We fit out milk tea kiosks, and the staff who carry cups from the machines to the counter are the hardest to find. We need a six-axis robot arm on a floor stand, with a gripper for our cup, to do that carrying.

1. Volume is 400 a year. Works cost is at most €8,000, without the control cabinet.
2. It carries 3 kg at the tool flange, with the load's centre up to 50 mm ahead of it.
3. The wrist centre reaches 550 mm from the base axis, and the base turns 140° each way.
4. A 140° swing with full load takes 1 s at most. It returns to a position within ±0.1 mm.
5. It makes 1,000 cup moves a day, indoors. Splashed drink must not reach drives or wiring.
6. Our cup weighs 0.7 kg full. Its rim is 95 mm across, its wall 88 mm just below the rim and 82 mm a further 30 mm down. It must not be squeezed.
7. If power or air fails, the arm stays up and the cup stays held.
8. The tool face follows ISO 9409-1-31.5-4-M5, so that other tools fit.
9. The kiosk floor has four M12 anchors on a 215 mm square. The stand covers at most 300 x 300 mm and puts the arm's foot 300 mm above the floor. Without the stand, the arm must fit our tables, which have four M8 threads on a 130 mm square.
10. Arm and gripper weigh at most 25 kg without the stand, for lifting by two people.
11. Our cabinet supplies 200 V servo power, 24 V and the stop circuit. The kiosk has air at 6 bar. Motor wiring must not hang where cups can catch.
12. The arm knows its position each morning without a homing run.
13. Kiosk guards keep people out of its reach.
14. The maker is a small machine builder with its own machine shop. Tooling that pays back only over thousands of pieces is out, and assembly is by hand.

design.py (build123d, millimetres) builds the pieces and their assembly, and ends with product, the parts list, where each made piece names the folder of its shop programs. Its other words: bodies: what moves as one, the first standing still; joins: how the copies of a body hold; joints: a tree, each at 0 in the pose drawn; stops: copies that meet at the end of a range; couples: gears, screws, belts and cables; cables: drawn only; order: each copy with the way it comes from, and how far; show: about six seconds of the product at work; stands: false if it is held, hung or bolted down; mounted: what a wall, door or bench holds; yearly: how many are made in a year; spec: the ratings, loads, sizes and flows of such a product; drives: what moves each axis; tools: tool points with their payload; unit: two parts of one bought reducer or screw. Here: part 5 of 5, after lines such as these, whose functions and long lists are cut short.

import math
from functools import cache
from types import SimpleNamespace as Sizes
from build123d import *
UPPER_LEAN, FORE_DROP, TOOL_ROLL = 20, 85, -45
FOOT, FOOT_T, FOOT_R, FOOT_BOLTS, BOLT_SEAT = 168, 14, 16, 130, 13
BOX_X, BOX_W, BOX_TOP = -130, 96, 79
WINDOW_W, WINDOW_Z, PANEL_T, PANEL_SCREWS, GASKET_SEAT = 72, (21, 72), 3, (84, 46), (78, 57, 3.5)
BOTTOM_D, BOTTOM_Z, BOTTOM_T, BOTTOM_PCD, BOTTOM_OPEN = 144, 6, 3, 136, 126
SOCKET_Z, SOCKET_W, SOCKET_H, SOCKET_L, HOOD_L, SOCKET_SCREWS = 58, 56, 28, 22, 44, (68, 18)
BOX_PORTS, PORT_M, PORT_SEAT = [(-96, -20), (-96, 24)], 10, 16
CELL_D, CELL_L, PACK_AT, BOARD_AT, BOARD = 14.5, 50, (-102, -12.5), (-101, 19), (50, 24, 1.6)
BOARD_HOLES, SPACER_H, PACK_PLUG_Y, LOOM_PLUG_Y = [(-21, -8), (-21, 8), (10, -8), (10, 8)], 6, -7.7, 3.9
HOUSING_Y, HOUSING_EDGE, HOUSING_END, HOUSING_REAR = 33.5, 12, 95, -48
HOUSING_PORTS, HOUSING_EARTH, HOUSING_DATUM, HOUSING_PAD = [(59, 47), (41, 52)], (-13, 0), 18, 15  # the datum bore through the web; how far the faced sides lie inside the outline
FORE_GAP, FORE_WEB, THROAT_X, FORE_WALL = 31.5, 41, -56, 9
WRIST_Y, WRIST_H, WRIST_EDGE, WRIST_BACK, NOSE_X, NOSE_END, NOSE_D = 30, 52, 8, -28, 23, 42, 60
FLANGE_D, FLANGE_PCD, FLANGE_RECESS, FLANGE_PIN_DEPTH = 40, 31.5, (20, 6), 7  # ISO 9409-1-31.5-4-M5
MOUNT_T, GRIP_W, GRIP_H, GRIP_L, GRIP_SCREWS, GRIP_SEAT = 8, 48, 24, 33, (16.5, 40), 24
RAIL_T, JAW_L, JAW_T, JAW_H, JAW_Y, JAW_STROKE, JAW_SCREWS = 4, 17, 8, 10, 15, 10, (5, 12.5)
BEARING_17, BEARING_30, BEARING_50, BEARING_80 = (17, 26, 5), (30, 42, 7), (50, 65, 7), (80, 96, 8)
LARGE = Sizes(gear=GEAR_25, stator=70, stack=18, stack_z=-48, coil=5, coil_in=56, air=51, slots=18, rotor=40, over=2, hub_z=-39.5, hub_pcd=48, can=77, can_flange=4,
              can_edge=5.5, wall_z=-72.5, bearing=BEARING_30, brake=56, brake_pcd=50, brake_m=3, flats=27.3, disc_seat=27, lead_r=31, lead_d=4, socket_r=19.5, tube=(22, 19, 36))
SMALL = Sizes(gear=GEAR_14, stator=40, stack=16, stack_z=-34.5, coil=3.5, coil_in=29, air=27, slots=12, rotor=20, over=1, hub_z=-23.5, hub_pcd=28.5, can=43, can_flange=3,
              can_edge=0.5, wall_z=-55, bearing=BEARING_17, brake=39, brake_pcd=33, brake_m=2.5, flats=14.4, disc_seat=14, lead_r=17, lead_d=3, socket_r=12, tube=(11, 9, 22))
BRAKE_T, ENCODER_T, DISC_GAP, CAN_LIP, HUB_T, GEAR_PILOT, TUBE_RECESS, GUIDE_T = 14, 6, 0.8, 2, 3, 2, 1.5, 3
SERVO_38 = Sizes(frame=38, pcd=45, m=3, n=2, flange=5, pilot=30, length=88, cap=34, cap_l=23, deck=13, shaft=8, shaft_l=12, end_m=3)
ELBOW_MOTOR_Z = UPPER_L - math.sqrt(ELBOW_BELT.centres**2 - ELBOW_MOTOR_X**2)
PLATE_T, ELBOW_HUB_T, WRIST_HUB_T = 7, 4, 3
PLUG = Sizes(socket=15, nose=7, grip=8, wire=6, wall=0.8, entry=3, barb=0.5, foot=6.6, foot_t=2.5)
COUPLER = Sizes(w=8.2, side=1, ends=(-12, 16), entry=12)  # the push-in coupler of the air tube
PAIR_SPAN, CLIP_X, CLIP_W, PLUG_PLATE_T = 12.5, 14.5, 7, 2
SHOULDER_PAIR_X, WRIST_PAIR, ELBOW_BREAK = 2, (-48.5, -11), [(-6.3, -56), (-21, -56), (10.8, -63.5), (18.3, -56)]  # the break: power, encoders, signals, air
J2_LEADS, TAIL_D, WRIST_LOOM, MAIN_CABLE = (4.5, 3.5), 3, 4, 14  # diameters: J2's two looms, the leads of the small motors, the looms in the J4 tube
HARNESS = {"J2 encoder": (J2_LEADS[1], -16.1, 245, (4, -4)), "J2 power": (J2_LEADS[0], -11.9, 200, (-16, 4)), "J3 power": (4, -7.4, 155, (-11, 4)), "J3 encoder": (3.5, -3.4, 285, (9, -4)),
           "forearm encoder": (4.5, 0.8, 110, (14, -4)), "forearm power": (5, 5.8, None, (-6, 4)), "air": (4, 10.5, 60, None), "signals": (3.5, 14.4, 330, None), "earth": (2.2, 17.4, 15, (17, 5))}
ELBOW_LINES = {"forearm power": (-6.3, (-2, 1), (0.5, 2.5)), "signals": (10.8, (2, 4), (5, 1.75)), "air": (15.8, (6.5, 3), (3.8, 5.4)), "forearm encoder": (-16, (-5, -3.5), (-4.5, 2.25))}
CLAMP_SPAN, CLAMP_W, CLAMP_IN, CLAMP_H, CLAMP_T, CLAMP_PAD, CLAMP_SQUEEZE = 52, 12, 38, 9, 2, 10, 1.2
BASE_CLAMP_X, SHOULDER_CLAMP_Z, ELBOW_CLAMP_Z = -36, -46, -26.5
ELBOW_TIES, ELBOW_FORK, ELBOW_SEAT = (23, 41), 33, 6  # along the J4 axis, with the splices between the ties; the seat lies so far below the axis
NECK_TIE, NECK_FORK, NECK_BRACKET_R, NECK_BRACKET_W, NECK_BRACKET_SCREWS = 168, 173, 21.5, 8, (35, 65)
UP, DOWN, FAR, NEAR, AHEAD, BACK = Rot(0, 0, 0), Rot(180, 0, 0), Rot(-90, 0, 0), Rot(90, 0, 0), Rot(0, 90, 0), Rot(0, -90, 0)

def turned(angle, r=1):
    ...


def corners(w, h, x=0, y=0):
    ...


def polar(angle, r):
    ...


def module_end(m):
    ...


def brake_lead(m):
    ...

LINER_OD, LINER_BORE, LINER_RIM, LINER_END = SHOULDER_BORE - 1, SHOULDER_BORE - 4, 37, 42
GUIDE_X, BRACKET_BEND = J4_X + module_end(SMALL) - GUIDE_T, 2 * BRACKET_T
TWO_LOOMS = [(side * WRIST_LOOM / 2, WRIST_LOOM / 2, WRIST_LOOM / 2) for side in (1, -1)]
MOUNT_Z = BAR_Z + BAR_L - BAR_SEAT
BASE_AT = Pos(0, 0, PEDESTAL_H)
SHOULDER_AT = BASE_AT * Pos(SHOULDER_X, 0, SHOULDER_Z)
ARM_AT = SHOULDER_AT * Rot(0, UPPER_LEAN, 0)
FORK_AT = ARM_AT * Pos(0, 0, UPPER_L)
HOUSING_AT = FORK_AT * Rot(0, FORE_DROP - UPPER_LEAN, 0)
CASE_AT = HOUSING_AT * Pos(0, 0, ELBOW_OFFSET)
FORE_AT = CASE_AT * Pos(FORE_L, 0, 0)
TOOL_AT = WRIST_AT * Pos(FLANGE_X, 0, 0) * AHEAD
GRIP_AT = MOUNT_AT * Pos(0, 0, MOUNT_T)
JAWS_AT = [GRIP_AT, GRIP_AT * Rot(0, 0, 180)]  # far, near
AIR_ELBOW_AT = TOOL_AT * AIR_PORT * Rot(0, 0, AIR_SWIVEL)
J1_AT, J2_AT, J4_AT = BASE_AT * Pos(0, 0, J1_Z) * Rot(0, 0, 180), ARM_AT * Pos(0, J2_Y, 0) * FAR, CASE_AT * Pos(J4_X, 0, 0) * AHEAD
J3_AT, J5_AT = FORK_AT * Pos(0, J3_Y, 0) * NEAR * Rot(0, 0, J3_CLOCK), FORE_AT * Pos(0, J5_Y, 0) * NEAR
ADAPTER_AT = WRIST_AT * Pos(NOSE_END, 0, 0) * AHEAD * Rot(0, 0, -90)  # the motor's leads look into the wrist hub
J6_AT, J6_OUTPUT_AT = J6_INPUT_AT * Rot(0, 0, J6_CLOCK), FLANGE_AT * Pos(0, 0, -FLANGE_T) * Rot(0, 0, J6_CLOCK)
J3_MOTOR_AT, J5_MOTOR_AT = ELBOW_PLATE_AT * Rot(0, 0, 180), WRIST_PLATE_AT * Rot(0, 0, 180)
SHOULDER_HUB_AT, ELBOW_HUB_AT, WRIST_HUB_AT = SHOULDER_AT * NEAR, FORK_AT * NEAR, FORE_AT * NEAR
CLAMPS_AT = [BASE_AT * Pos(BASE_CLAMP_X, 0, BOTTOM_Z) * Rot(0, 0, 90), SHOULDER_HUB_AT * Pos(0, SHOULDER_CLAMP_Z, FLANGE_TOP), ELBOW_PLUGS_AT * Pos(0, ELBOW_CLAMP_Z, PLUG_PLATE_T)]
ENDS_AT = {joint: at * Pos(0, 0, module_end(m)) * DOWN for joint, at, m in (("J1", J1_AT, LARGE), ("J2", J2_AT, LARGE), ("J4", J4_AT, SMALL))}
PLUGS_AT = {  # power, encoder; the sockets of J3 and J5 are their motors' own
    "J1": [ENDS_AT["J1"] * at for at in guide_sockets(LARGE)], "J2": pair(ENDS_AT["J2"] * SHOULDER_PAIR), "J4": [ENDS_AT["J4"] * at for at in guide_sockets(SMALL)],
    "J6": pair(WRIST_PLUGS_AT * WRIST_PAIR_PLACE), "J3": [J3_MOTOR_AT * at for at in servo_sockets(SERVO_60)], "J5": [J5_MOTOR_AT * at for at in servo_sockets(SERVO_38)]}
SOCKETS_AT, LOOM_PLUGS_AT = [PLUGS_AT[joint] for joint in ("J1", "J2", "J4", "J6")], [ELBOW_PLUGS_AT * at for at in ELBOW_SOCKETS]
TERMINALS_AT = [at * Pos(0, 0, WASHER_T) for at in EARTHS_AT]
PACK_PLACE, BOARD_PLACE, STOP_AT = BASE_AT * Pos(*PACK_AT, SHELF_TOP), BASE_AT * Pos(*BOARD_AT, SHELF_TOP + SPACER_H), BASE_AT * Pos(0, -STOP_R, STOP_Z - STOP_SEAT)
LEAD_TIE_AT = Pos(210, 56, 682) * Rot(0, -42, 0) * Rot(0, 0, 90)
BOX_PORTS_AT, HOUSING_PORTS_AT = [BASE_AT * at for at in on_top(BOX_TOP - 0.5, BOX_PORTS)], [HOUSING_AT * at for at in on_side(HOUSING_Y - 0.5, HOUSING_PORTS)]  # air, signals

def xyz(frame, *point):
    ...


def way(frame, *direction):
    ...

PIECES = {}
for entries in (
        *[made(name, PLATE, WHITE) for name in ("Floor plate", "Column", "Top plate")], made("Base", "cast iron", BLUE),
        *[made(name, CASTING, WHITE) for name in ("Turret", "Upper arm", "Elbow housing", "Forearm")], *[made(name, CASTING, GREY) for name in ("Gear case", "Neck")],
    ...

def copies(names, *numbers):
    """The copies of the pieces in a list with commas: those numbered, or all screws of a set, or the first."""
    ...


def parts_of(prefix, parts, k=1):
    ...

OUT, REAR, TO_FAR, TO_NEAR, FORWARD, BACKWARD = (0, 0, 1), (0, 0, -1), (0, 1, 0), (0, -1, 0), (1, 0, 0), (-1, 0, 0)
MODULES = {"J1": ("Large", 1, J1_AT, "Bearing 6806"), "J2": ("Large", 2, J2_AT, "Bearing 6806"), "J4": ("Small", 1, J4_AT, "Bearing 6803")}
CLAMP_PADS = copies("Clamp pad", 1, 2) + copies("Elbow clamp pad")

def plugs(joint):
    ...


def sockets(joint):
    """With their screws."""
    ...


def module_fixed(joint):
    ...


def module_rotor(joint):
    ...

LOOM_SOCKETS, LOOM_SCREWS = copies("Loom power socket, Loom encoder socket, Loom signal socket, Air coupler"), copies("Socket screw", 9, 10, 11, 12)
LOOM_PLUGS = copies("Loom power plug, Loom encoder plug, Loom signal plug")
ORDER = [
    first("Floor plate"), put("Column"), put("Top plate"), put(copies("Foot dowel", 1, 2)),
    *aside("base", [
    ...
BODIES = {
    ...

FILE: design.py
    "upper arm": copies("Upper arm, J2 gear screw, Shoulder bearing outer ring, Shoulder bearing balls, J3 reducer housing, J3 reducer seal, J3 gear screw, Elbow motor plate, Elbow motor, J3 motor screw, "
                        "Elbow plate screw, Elbow belt, Elbow hub, Elbow hub screw, Bearing 6810 inner ring, Elbow gasket, Belt gasket, Elbow cover, Belt cover, Elbow cover screw, Belt cover screw")
    + module_fixed("J2") + copies("Harness clamp", 3) + copies("Shoulder liner, Shoulder clip, Elbow plug plate, Elbow clamp pad, Elbow clamp screw") + copies("Clip screw", 1)
    + LOOM_SOCKETS + LOOM_SCREWS + LOOM_PLUGS + plugs("J3") + copies("Joint plug", 2),
    "elbow": copies("Elbow housing, J3 reducer output, J3 output screw, Bearing 6810 outer ring, Bearing 6810 balls, Elbow plug, Gear case, Gear case screw, J4 gear screw, Lead tie, Elbow tie bracket, Bundle tie, Loom tie")
    + module_fixed("J4") + copies("Air union, Signal socket", 2) + copies("Earth washer, Earth terminal, Earth screw", 3),
    "forearm": copies("Forearm, Neck, Small reducer output, J4 cable tube, J4 output screw, Neck screw, J5 reducer housing, J5 reducer seal, J5 gear screw, Wrist motor plate, Forearm motor, J5 motor screw, "
                      "Wrist plate screw, Wrist belt, Wrist hub, Wrist hub screw, Wrist grommet, Wrist plug plate, Cable clip, Near forearm cover screw, Far forearm cover screw, Neck tie bracket, Tie bracket screw")
    + copies("Neck dowel, Forearm gasket, Forearm cover", 1, 2) + copies("Wrist bearing inner ring") + copies("Clip screw, Loom tie", 2) + sockets("J6") + plugs("J6") + plugs("J5"),
    "wrist": copies("Wrist body, J5 reducer output, J5 output screw, Wrist gasket, Wrist cap, Wrist cap screw, J6 motor adapter, J6 motor screw, J6 reducer housing, J6 reducer seal, J6 gear screw")
    + copies("Wrist motor") + parts_of("Wrist bearing", "outer ring, balls"),
    "tool": copies("Tool flange, J6 reducer output, J6 output screw, Tool pin, Tool adapter, Tool screw, Air elbow, Air elbow collar, Tool extension, Extension screw, Gripper mount, Mount screw, "
                   "Mount side screw, Gripper body, Jaw switch, Gripper screw") + copies("Air O-ring", 1, 2, 3),
    "far jaw": copies("Gripper jaw, Finger, Finger pad, Lower finger pad, Far finger screw"),
    "near jaw": copies("Gripper jaw, Finger, Finger pad, Lower finger pad", 2) + copies("Near finger screw"),
    **{joint + " rotor": module_rotor(joint) for joint in MODULES},
    "J3 input": copies("J3 reducer input, Elbow gear pulley, J3 pulley screw, J3 set screw", 1), "J3 rotor": copies("Elbow motor shaft, Elbow pulley") + copies("J3 pulley screw, J3 set screw", 2),
    "J5 input": copies("J5 reducer input, Wrist gear pulley, J5 pulley screw, J5 set screw", 1), "J5 rotor": copies("Forearm motor shaft, Wrist pulley") + copies("J5 pulley screw, J5 set screw", 2),
    "J6 rotor": copies("Wrist motor shaft, J6 reducer input, J6 shaft screw")}

FOLD = 90 - FORE_DROP + UPPER_LEAN
AXES = {  # the link that carries it, the link that it moves, place, direction, range from the pose, ratio, rated and peak N m, degrees a second
    "J1": ("base", "turret", J1_AT, [0, 0, 1], [-165, 165], 100, 67, 110, 270),
    "J2": ("turret", "upper arm", SHOULDER_AT, [0, 1, 0], [-120 - UPPER_LEAN, 130 - UPPER_LEAN], 100, 67, 110, 200),
    "J3": ("upper arm", "elbow", FORK_AT, [0, 1, 0], [FOLD - 210, FOLD - 24], 100, 24, 54, 270),
    "J4": ("elbow", "forearm", J4_AT, way(J4_AT), [-165, 165], 80, 7.7, 16, 320),
    "J5": ("forearm", "wrist", FORE_AT, [0, 1, 0], [FORE_DROP - 120, FORE_DROP + 120], 80, 7.7, 16, 320),
    "J6": ("wrist", "tool", TOOL_AT, [1, 0, 0], [-360, 360], 50, 4.8, 12, 450)}
MOTORS = {"J1": ["Large stator-1", "Large rotor-1"], "J2": ["Large stator-2", "Large rotor-2"], "J3": ["Elbow motor-1", "Elbow motor shaft-1"], "J4": ["Small stator-1", "Small rotor-1"],
          "J5": ["Forearm motor-1", "Forearm motor shaft-1"], "J6": ["Wrist motor-1", "Wrist motor shaft-1"]}
SPINDLES = {  # body: its axis, the link that carries it, its place, and its reducer or belt
    "J1 rotor": ("J1", "base", J1_AT, ("Large", 1)), "J2 rotor": ("J2", "upper arm", J2_AT, ("Large", 2)), "J3 input": ("J3", "upper arm", J3_AT, ("J3", 1)), "J4 rotor": ("J4", "elbow", J4_AT, ("Small", 1)),
    "J5 input": ("J5", "forearm", J5_AT, ("J5", 1)), "J6 rotor": ("J6", "wrist", J6_AT, ("J6", 1)), "J3 rotor": ("J3", "upper arm", J3_MOTOR_AT, "Elbow"), "J5 rotor": ("J5", "forearm", J5_MOTOR_AT, "Wrist")}


def cable(d, finish, *legs, bend=0):
    """A cable from corner to corner; a leg is a body, a frame and corners in it. Each corner is rounded to bend, or to a little over three diameters."""
    bodies, points = zip(*[(body, Vector(xyz(frame, *p))) for body, frame, *corner_points in legs for p in corner_points])
    runs = [b - a for a, b in zip(points, points[1:])]
    reach = [0, *[(bend or 3.2 * d) * math.tan(math.radians(a.get_angle(b)) / 2) for a, b in zip(runs, runs[1:])], 0]
    fits = [min(1, run.length / (a + b + 1e-9)) for run, a, b in zip(runs, reach, reach[1:])]
    marks = [(bodies[0], points[0], runs[0])]
    for k in range(1, len(runs)):
        back = reach[k] * min(fits[k - 1:k + 1])
        marks += [(bodies[k], points[k] + run.normalized() * (side * back), run) for side, run in ((-1, runs[k - 1]), (1, runs[k]))]
    marks += [(bodies[-1], points[-1], runs[-1])]
    marks = [mark for mark, after in zip(marks, marks[1:]) if (after[1] - mark[1]).length > 1] + marks[-1:]
    return {"d": d, "finish": finish, "through": [[body, [round(v, 2) for v in at], [round(v, 4) for v in run.normalized()]] for body, at, run in marks]}


INSERT_X, DROP_X, TUBE_RING, DECK_RUN, CHEEK_RUN, ARM_RUN, J1_ENCODER = BOX_X - PANEL_T + 6, -58, 6.3, 145, 54.5, 54, (19, -4)
SHOULDER_BOW, LINER_RUN, ELBOW_RUN = 65, (LINER_BORE + LARGE.brake) / 4, HOUSING_Y - BEARING_50[2]
COIL_D, COIL_Y, COIL_PITCH, COIL_TURNS = 32, 56, 8.4, 5


def from_insert(place):
    y, z = place
    return [(INSERT_X, y, SOCKET_Z + z), (INSERT_X + 16, y, SOCKET_Z + z)]


def into_plug(body, at, run):
    return body, at, (PLUG.grip + run, 0, PLUG.wire), (PLUG.grip - PLUG.entry, 0, PLUG.wire)


def into_socket(body, at, run, y=0):
    return body, at, *[(-PLUG.socket - run, y, PLUG.wire)] * bool(run), (PLUG.entry - PLUG.socket, y, PLUG.wire)


def back(leg):
    return *leg[:2], *leg[:1:-1]


def to_shoulder(name, *start):
    """Through the base's clamp, the J1 tube and the turret's clamp; in a clamp the line lies straight on the seat."""
    d, lane, angle, place = HARNESS[name]
    x, y = polar(angle, TUBE_RING)[0] if angle else (0, 0)
    start, floor = start or from_insert(place), BOTTOM_Z + d / 2
    return [("base", BASE_AT, *start, (DROP_X - 20, lane, start[-1][2]), (DROP_X, lane, start[-1][2]), (DROP_X, lane, floor), (BASE_CLAMP_X + CLAMP_W, lane, floor), (x, y, floor)),
            ("turret", BASE_AT, (x, y, DECK_RUN), (lane + 8, -CHEEK_RUN, DECK_RUN), (lane + 16, -CHEEK_RUN - 1, 176)), ("turret", CLAMPS_AT[1], (lane, -16, d / 2), (lane, CLAMP_PAD, d / 2))]


def window_angle(name):
    return 97 - 2 * HARNESS[name][1]


def in_liner(angle, y, r=LINER_RUN):
    x, z = polar(angle, r)[0]
    return x, -y, z


def over_the_hub(name):
    """In a bow under the cover, which is the slack for J2, and into the liner's window."""
    return [("turret", SHOULDER_AT, (HARNESS[name][1], -SHOULDER_BOW, -12)), ("upper arm", ARM_AT, in_liner(window_angle(name), SHOULDER_BOW))]


def up_the_arm(name):
    """Out of the liner between the barrel's lip and the motor."""
    return [*over_the_hub(name), ("upper arm", ARM_AT, *[in_liner(window_angle(name), 22 - 0.8 * HARNESS[name][0], r) for r in (LINER_RUN, 66)])]


def past_j3_motor(x, y=ARM_RUN):
    return "upper arm", ARM_AT, (x, 8 - y / 2, 95), (x, -y, 180), (x, -y, ELBOW_MOTOR_Z + 9)


def through_elbow(name, end):
    """From the break through the clamp and the hub, in a bow to the tie, and on to end along the J4 axis."""
    (lane, (x, z), (y, height)), lie = ELBOW_LINES[name], HARNESS[name][0] / 2
    return [("upper arm", CLAMPS_AT[2], (lane, -CLAMP_W / 2, lie), (lane, CLAMP_W / 2 + 2, lie), (x, z - ELBOW_CLAMP_Z, lie)), ("elbow", FORK_AT, (x, -ELBOW_RUN, z)),
            ("elbow", CASE_AT, *[(along, y, height - ELBOW_SEAT) for along in (-6 - y, end)])]


def j1_loom(k, d, place):
    """Round the motor, with enough to spare for the plug to be joined outside the base."""
    side = 2 * k - 1
    return cable(d, SLEEVE, ("base", BASE_AT, *from_insert(place), (-70, side * 30, SOCKET_Z + place[1]), (-46, side * 42, 44), (-30, side * 46, 21), (42, side * 46, 19)), into_plug("base", PLUGS_AT["J1"][k], 26))


def j2_loom(k, name, low):
    """Into the liner with the rest of the harness, in a U under its rim, and out of the second window into the clip."""
    start, end = window_angle(name), 180 + math.degrees(math.asin(PAIR_SPAN * (0.5 - k) / LINER_RUN))
    turn = [in_liner(start, low, LINER_RUN + 1), *[in_liner((start + end) / 2, low, LINER_RUN + 7)] * (k == 0), in_liner(end, low, LINER_RUN + 1)]
    return cable(HARNESS[name][0], SLEEVE, *to_shoulder(name), *over_the_hub(name), ("upper arm", ARM_AT, *turn), into_plug("upper arm", PLUGS_AT["J2"][k], LINER_RUN + SHOULDER_PAIR_X - PLUG.grip))


def j3_loom(k, name):
    y = -(PLUGS_AT["J3"][k].position.Y)
    return cable(HARNESS[name][0], SLEEVE, *to_shoulder(name), *up_the_arm(name), ("upper arm", ARM_AT, (-38 + 4 * k, -18 - 4 * k, 95), (-45, -y, 160)), into_plug("upper arm", PLUGS_AT["J3"][k], 21.5))


def elbow_fork(name):
    y, height = ELBOW_LINES[name][2]
    return ELBOW_FORK, y, height - ELBOW_SEAT


def forearm_looms(k, name, beside_motor):
    """To the break under the elbow cover; on to the fork between the elbow's ties; to J4; through its tube to the fork behind the neck's tie; to J5, and to J6's socket."""
    d, (y, height, _) = HARNESS[name][0], TWO_LOOMS[k]
    neck_fork = ("forearm", CASE_AT, (NECK_FORK, y, 0), (NECK_FORK + 8, y, 0))
    return [cable(d, SLEEVE, *to_shoulder(name), *up_the_arm(name), past_j3_motor(beside_motor), into_plug("upper arm", LOOM_PLUGS_AT[k], 6)),
            cable(d, SLEEVE, back(into_socket("upper arm", LOOM_PLUGS_AT[k], 1, 3.5 * k)), *through_elbow(name, ELBOW_FORK)),
            cable(TAIL_D, SLEEVE, ("elbow", CASE_AT, elbow_fork(name), (ELBOW_FORK, -4 - 6 * k, 24 + 7 * k)), into_plug("elbow", PLUGS_AT["J4"][k], 10 + 7 * k)),
            cable(WRIST_LOOM, SLEEVE, ("elbow", CASE_AT, *[(x, y, height - ELBOW_SEAT) for x in (ELBOW_FORK, ELBOW_TIES[1] + 6)], (GUIDE_X - 5, y, 0)), neck_fork[:3]),
            cable(TAIL_D, SLEEVE, neck_fork, into_plug("forearm", PLUGS_AT["J5"][k], 15 - 4 * k)),
            cable(TAIL_D, SLEEVE, neck_fork, ("forearm", FORE_AT, (-106, -27, -5 - 8 * k)), into_socket("forearm", PLUGS_AT["J6"][k], 41))]


def j6_lead(k):
    """A flat spiral of 170 round the wrist hub, which winds up and unwinds with J5; it ends in the motor's outlet."""
    height = FORE_WEB + WRIST_HUB_T + 6 + 3.4 * k
    sides = (22.5, 20.5, 18.5, 17, 15.5, 14 + 2 * k, 13.5, 6 - 3 * k, 8)  # each quarter turn's distance from the axis
    spiral = [(*tuple(turned(90 * j - 90, a) + turned(90 * j, b))[:2], height) for j, (a, b) in enumerate(zip(sides, sides[1:]))]
    return cable(TAIL_D, SLEEVE, back(into_plug("forearm", PLUGS_AT["J6"][k], 18.5)), ("forearm", WRIST_HUB_AT, (-14, -sides[0], height), *spiral),
                 ("wrist", ADAPTER_AT, (SERVO_38.frame / 2 + 4, 3.2 * k - 1.6, -NOSE_END), (SERVO_38.frame / 2 - 3, 3.2 * k - 1.6, -NOSE_END)), bend=20)


def to_break(name, k, *beside_motor):
    """From a port on the box up to the elbow cover."""
    x, y = BOX_PORTS[k]
    return [*to_shoulder(name, (x, y, BOX_TOP), (x, y, 50)), *up_the_arm(name), past_j3_motor(*beside_motor)]


def into_coupler(k, run):
    end, out = COUPLER.ends[k], 2 * k - 1
    return "upper arm", LOOM_PLUGS_AT[3], (end + out * run, 0, COUPLER.w / 2), (end - out * COUPLER.entry, 0, COUPLER.w / 2)


def into_port(k):
    return "elbow", HOUSING_PORTS_AT[k], (0, 0, -17), (0, 0, 0)


def tool_loop(k, aside_by):
    """From a port on the elbow housing through a twin spiral, which pays out 400 as J4, J5 and J6 turn, and down beside the forearm."""
    u, w = HOUSING_PORTS[k]
    square = corners(COIL_D, COIL_D, COIL_Y)
    spiral = [(HOUSING_END + (k / 2 + j / 4) * COIL_PITCH, *square[j % 4]) for j in range(4 * COIL_TURNS)]
    return [("elbow", HOUSING_PORTS_AT[k], (0, 0, 8)), ("elbow", HOUSING_AT, (u, 66 + 3 * aside_by, w)), ("elbow", CASE_AT, *spiral),
            ("elbow", LEAD_TIE_AT, (aside_by - 2, 0, 22), (aside_by - 2, 0, -30)), ("elbow", UP, (250, 54 + aside_by, 631)), ("tool", TOOL_AT, (17, 60 + aside_by, -46))]

def pigtails(joint):
    """The stator's and the brake's leads to the power socket, and the encoder's to its own."""
    m, body, at = LARGE if MODULES[joint][0] == "Large" else SMALL, SPINDLES[joint + " rotor"][1], ENDS_AT[joint]
    (power, feedback), (x, y), run = PLUGS_AT[joint], brake_lead(m), 0 if joint == "J2" else m.socket_r + 5
    leads = ((m.lead_d - 0.3, "orange rubber", m.lead_r, 0, module_end(m) - m.stack_z + m.stack + m.coil, power, 1.4 * (1 if run else -1)),
             (1.8, "red rubber", x, -y, -ENCODER_T, power, 2.4 * (-1 if run else 1)), (2.2, "grey rubber", x, y, 0, feedback, 0))
    return [cable(d, finish, (body, at, (x, y, z), (x, y, GUIDE_T + PLUG.wire)), into_socket(body, socket_at, run, way_in)) for d, finish, x, y, z, socket_at, way_in in leads]


def battery_lead(k, place):
    """To the root of an encoder loom, in a loop that lets the drawer come right out."""
    y, z = LOOM_PLUG_Y + 1.8 * (k - 1.5), BOARD[2] + 2
    return cable(1.6, "red rubber", ("base", BOARD_PLACE, (BOARD[0] / 2, y, z), (BOARD[0] / 2 + 9, y, z), (BOARD[0] / 2 + 9, y, 13.5), (-4, y, 13.5)), ("base", BASE_AT, (INSERT_X + 3, place[0], SOCKET_Z + place[1])))


BLACK, SLEEVE, EARTH = "black rubber", "dark grey rubber", "#8fb820 rubber"
# Rails, all from the control cabinet (230 V, 1.5 kVA), through the main cable and the connector:
#   three phases of 200 V from a servo drive to each motor, on 18 power contacts: J1 and J2 2.6 A (7.5 A peak), J3 1.5 A (4.5), J4 0.6 A (1.8), J5 and J6 0.5 A (1.5);
#   24 V, 2.5 A from the cabinet's supply: each drive's brake output feeds its brake (0.35 A at most), on 10 signal contacts, since J4 to J6 share a return;
#   5.1 V, 0.15 A to each encoder and RS-485 back to its drive, on 24 signal contacts with the screens. J4 to J6 share a heavier pair: 0.75 mm2 in the main cable's 3 m,
#     0.34 from the connector to the elbow's fork and 0.14 through the J4 tube. Warm, it loses 0.07 V outside, 0.09 in the arm and 0.03 in contacts: J6 gets 4.9 V, and needs 4.75;
#   3.6 V, 0.2 mA from the battery pack, through the board's fuse and diode and a twin lead into each encoder loom, while the cabinet is off;
#   24 V to the jaw switch and back to an input, through the signal lead, its plug at the elbow and its two feed-throughs;
#   air at 6 bar from a 3/2 valve in the kiosk opens the gripper, through polyurethane tube 4 x 2.5, 98 Shore A, which follows the bow at J2 and stays open in the clamps; without air or power its spring keeps the cup.
# Power and encoder lines have looms and plugs of their own. A loom is loose ETFE cores in a sleeve, so that it bears the twist in the tubes; the encoders' have a screen.
#   J1, J2: three phases and earth of 0.5 mm2 (1.3 across) and a brake pair of 0.14 (0.85), 4.5 in all; J3 the same with 0.34 (1.15), 4 in all; an encoder's six cores of 0.08 (0.7), 3.5.
#   Forearm: 13 cores of 0.14 and an earth of 0.5, 5 in all, and 8 encoder cores with the 5 V pair, 4.5. In the J4 tube 10 and 8 cores remain, 4 each; at the forks the shared cores are spliced.
# Base, turret and elbow housing have earth leads and screws of their own; upper arm, forearm and wrist are bonded by the earth cores of the housed motors that are bolted to them.
# Each drive in the cabinet has its fuse and overcurrent trip, and keeps its axis within its range; the controller keeps the links apart, and J2 4 degrees short of its rear end over the lead post.
# The two-channel stop button on the cabinet removes the drives' torque and the brakes' 24 V. The arm does not sense contact: the kiosk guards its reach.
CABLES = [
    cable(MAIN_CABLE, BLACK, ("base", BASE_AT, (BOX_X - 60, 0, SOCKET_Z)), ("base", UP, (-252, 0, 358), (-290, 0, 280), (-272, 0, 200), (-215, 0, 135), (-215, 0, 7), (-420, 0, 7)), bend=150),
    j1_loom(0, 4.5, (-21, -2)), j1_loom(1, 3.5, J1_ENCODER), j2_loom(0, "J2 power", 23.9), j2_loom(1, "J2 encoder", 29.5), j3_loom(0, "J3 power"), j3_loom(1, "J3 encoder"),
    *forearm_looms(0, "forearm power", 8), *forearm_looms(1, "forearm encoder", -43), j6_lead(0), j6_lead(1),
    cable(2.2, EARTH, ("base", BASE_AT, *from_insert((21, 5)), (-84, 21, SOCKET_Z + 5)), ("base", TERMINALS_AT[0], (24, 0, 1.65), (9, 0, 1.65))),
    cable(2.2, EARTH, *to_shoulder("earth"), ("turret", TERMINALS_AT[1], (26, 0, 1.65), (9, 0, 1.65))),
    cable(1.3, EARTH, ("elbow", CASE_AT, elbow_fork("forearm power"), (ELBOW_FORK - 3, -4, 3), (ELBOW_FORK - 3, -12, 1), (ELBOW_FORK - 3, -12, -14)), ("elbow", TERMINALS_AT[2], (27, 0, 12), (27, 0, 1.65), (9, 0, 1.65))),
    cable(4, "#7f86d8 plastic", ("base", UP, (-260, -150, 2), (-150, -150, 2), (-122, -95, 130), (-103, -92, 280), (-92, -62, 345), (-88, -58, 413), (-96, -20, 413)),
          ("base", BOX_PORTS_AT[0], (0, 0, 8)), bend=60),
    cable(4, "#7f86d8 plastic", *to_break("air", 0, 13, 49.5), into_coupler(1, 4)),
    cable(4, "#7f86d8 plastic", back(into_coupler(0, 3)), *through_elbow("air", ELBOW_FORK + 2), ("elbow", CASE_AT, (42, 5, 22)), into_port(0)),
    cable(4, BLACK, *tool_loop(0, 0), ("tool", AIR_ELBOW_AT, (42, 0, 12), (19, 0, 12), (4, 0, 12)), bend=50),
    cable(3.5, BLACK, ("base", UP, (-380, 70, 2), (-275, 70, 2), (-250, 70, 130), (-205, 70, 210), (-150, 70, 275), (-110, 66, 400), (-103, 62, 465), (-98, 26, 465)), ("base", BOX_PORTS_AT[1], (0, 0, 8))),
    cable(3.5, BLACK, *to_break("signals", 1, 13), into_plug("upper arm", LOOM_PLUGS_AT[2], 4)),
    cable(3.5, BLACK, back(into_socket("upper arm", LOOM_PLUGS_AT[2], 4)), *through_elbow("signals", ELBOW_FORK + 1), into_port(1)),
    cable(3.5, BLACK, *tool_loop(1, 4), ("tool", TOOL_AT, (-4, 60, 12), (0, 12.5, 28), (-2, 12.5, 44), (-GRIP_H / 2 - 2, 12, 58), (-GRIP_H / 2 - 2.5, 6, MOUNT_Z)), ("tool", GRIP_AT, (-GRIP_H / 2 - 2, 6, 8)), bend=50),
    *[cable(1.4, finish, ("base", PACK_PLACE, (CELL_L / 2, y, CELL_D / 2), (CELL_L / 2 + 9.5 - y / 4, y, CELL_D / 2)),
            ("base", BOARD_PLACE, (BOARD[0] / 2 + 8.5 - y / 4, PACK_PLUG_Y - y / 4, BOARD[2] + 2.4), (BOARD[0] / 2, PACK_PLUG_Y - y / 4, BOARD[2] + 2.4))) for y, finish in ((4, "red rubber"), (-4, BLACK))],
    *[battery_lead(k, place) for k, place in enumerate([HARNESS[name + " encoder"][3] for name in ("J2", "J3", "forearm")] + [J1_ENCODER])],
    *[lead for joint in MODULES for lead in pigtails(joint)]]

product = {
    "name": "Compact six-axis arm with cup gripper", "yearly": 400, "pieces": PIECES, "bodies": BODIES, "stands": False, "mounted": ["Floor plate-1"],
    "joins": [["Floor plate-1", "Column-1", "weld"], ["Column-1", "Top plate-1", "weld"], ["Zero pin-1", "Turret-1", "press"],
              ["Battery tie-1", "Battery pack-1", "tie"], ["Battery tie-1", "Battery shelf-1", "tie"], ["Jaw switch-1", "Gripper body-1", "clamp"],
              *[[pin, "Top plate-1", "press"] for pin in copies("Foot dowel", 1, 2)], *[[pin, "Neck-1", "press"] for pin in copies("Neck dowel", 1, 2)],
              ["Base plug-1", "Base-1", "press"], ["Joint plug-1", "Turret-1", "press"], ["Joint plug-2", "Upper arm-1", "press"],
              ["Stop pin-1", "Base-1", "rests"], ["Stop buffer-1", "Stop pin-1", "glue"], ["Lead post-1", "Base-1", "press"], ["Shoulder liner-1", "Upper arm-1", "press"],
              *[[pad, strap, "glue"] for pad, strap in zip(CLAMP_PADS, copies("Harness clamp", 1, 2, 3))],
              ["Bundle tie-1", "Elbow tie bracket-1", "tie"], ["Loom tie-1", "Elbow tie bracket-1", "tie"], ["Loom tie-2", "Neck tie bracket-1", "tie"],
              *[[*parts_of(size, bonded, k), "glue"] for size, k, _, _ in MODULES.values() for bonded in ("stator, motor can", "rotor, rotor shaft", "encoder disc, rotor shaft")],
              *[[part, seat, "snap"] for joint in PLUGS_AT for part, seat in zip(plugs(joint), MOTORS[joint][:1] * 2 if joint in ("J3", "J5") else sockets(joint))],
              *[[part, seat, "snap"] for part, seat in zip(LOOM_PLUGS, LOOM_SOCKETS)],
              *[[f"{race} inner ring-{k}", f"{size} rotor shaft-{k}", "press"] for size, k, _, race in MODULES.values()],
              ["Shoulder bearing outer ring-1", "Upper arm-1", "press"], ["Bearing 6810 outer ring-1", "Elbow housing-1", "press"], ["Wrist bearing outer ring-1", "Wrist body-1", "press"],
              *[[*copies(pad + ", Finger", k), "glue"] for pad in ("Finger pad", "Lower finger pad") for k in (1, 2)]],  # the pads with silicone adhesive
    "joints": [*[{"name": name, "type": "hinge", "on": on, "moves": moves, "at": xyz(at), "axis": axis, "range": span} for name, (on, moves, at, axis, span, *_) in AXES.items()],
               *[{"name": body, "type": "hinge", "on": on, "moves": body, "at": xyz(at), "axis": AXES[joint][3]} for body, (joint, on, at, _) in SPINDLES.items()],
               *[{"name": body, "type": "slide", "on": "tool", "moves": body, "at": xyz(at, 0, JAW_Y, GRIP_L), "axis": way(at, *TO_NEAR), "range": [0, JAW_STROKE]} for body, at in zip(("far jaw", "near jaw"), JAWS_AT)]],
    "stops": [{"joint": body, "at": end, "between": [f"Gripper jaw-{k}", "Gripper body-1"]} for k, body in ((1, "far jaw"), (2, "near jaw")) for end in (0, JAW_STROKE)],
    "couples": [*[{"follows": body, "drive": joint + " input", "between": parts_of(gear, "pulley, gear pulley"), "belt": gear + " belt-1"} if isinstance(gear, str) else
                  {"follows": body, "drive": joint, "ratio": AXES[joint][5] * (1 if joint == "J2" else -1), "between": parts_of(gear[0], "reducer input, reducer output", gear[1]), "unit": True}
                  for body, (joint, _, _, gear) in SPINDLES.items()],
                {"follows": "near jaw", "drive": "far jaw", "ratio": 1, "between": copies("Gripper jaw", 2, 1), "unit": True}],
    "drives": [*[{"joint": name, "by": MOTORS[name], "rated": rated, "peak": peak, "speed": speed, "brake": True} for name, (*_, rated, peak, speed) in AXES.items()],
               {"joint": "far jaw", "by": ["Gripper body-1", "Gripper jaw-1"], "rated": 30, "peak": 36, "speed": 50}],
    "tools": [{"on": "Tool flange-1", "at": xyz(TOOL_AT), "payload_kg": 3}],
    "cables": CABLES, "order": ORDER,
    "show": [{"move": {"J2": 15, "J3": -22, "J5": 7}, "seconds": 0.9},
             {"move": {"far jaw": JAW_STROKE}, "seconds": 0.3},
             {"move": {"J2": -15, "J3": -25, "J5": 40}, "seconds": 0.8},
             {"move": {"J1": -165, "J2": 20, "J3": -55, "J5": 35}, "seconds": 1.6},
             {"move": {"far jaw": 0}, "seconds": 0.3},
             {"move": {"J1": -80, "J2": -10, "J3": -70, "J4": 90, "J5": 130, "J6": -180}, "seconds": 1.2},
             {"move": {"J1": 0, "J2": 0, "J3": 0, "J4": 0, "J5": 0, "J6": 0}, "seconds": 1.2}],
    "spec": {"grams": 34100,
             "flows": [{"of": "air", "bar": 6, "in": xyz(AIR_ELBOW_AT, 14, 0, 12), "out": xyz(GRIP_AT, 0, 0, 3), "bore": 2}],
             "mates": [["Tool flange-1", f"PCD {FLANGE_PCD}"], ["Base-1", f"holes {FOOT_BOLTS}"]]}}
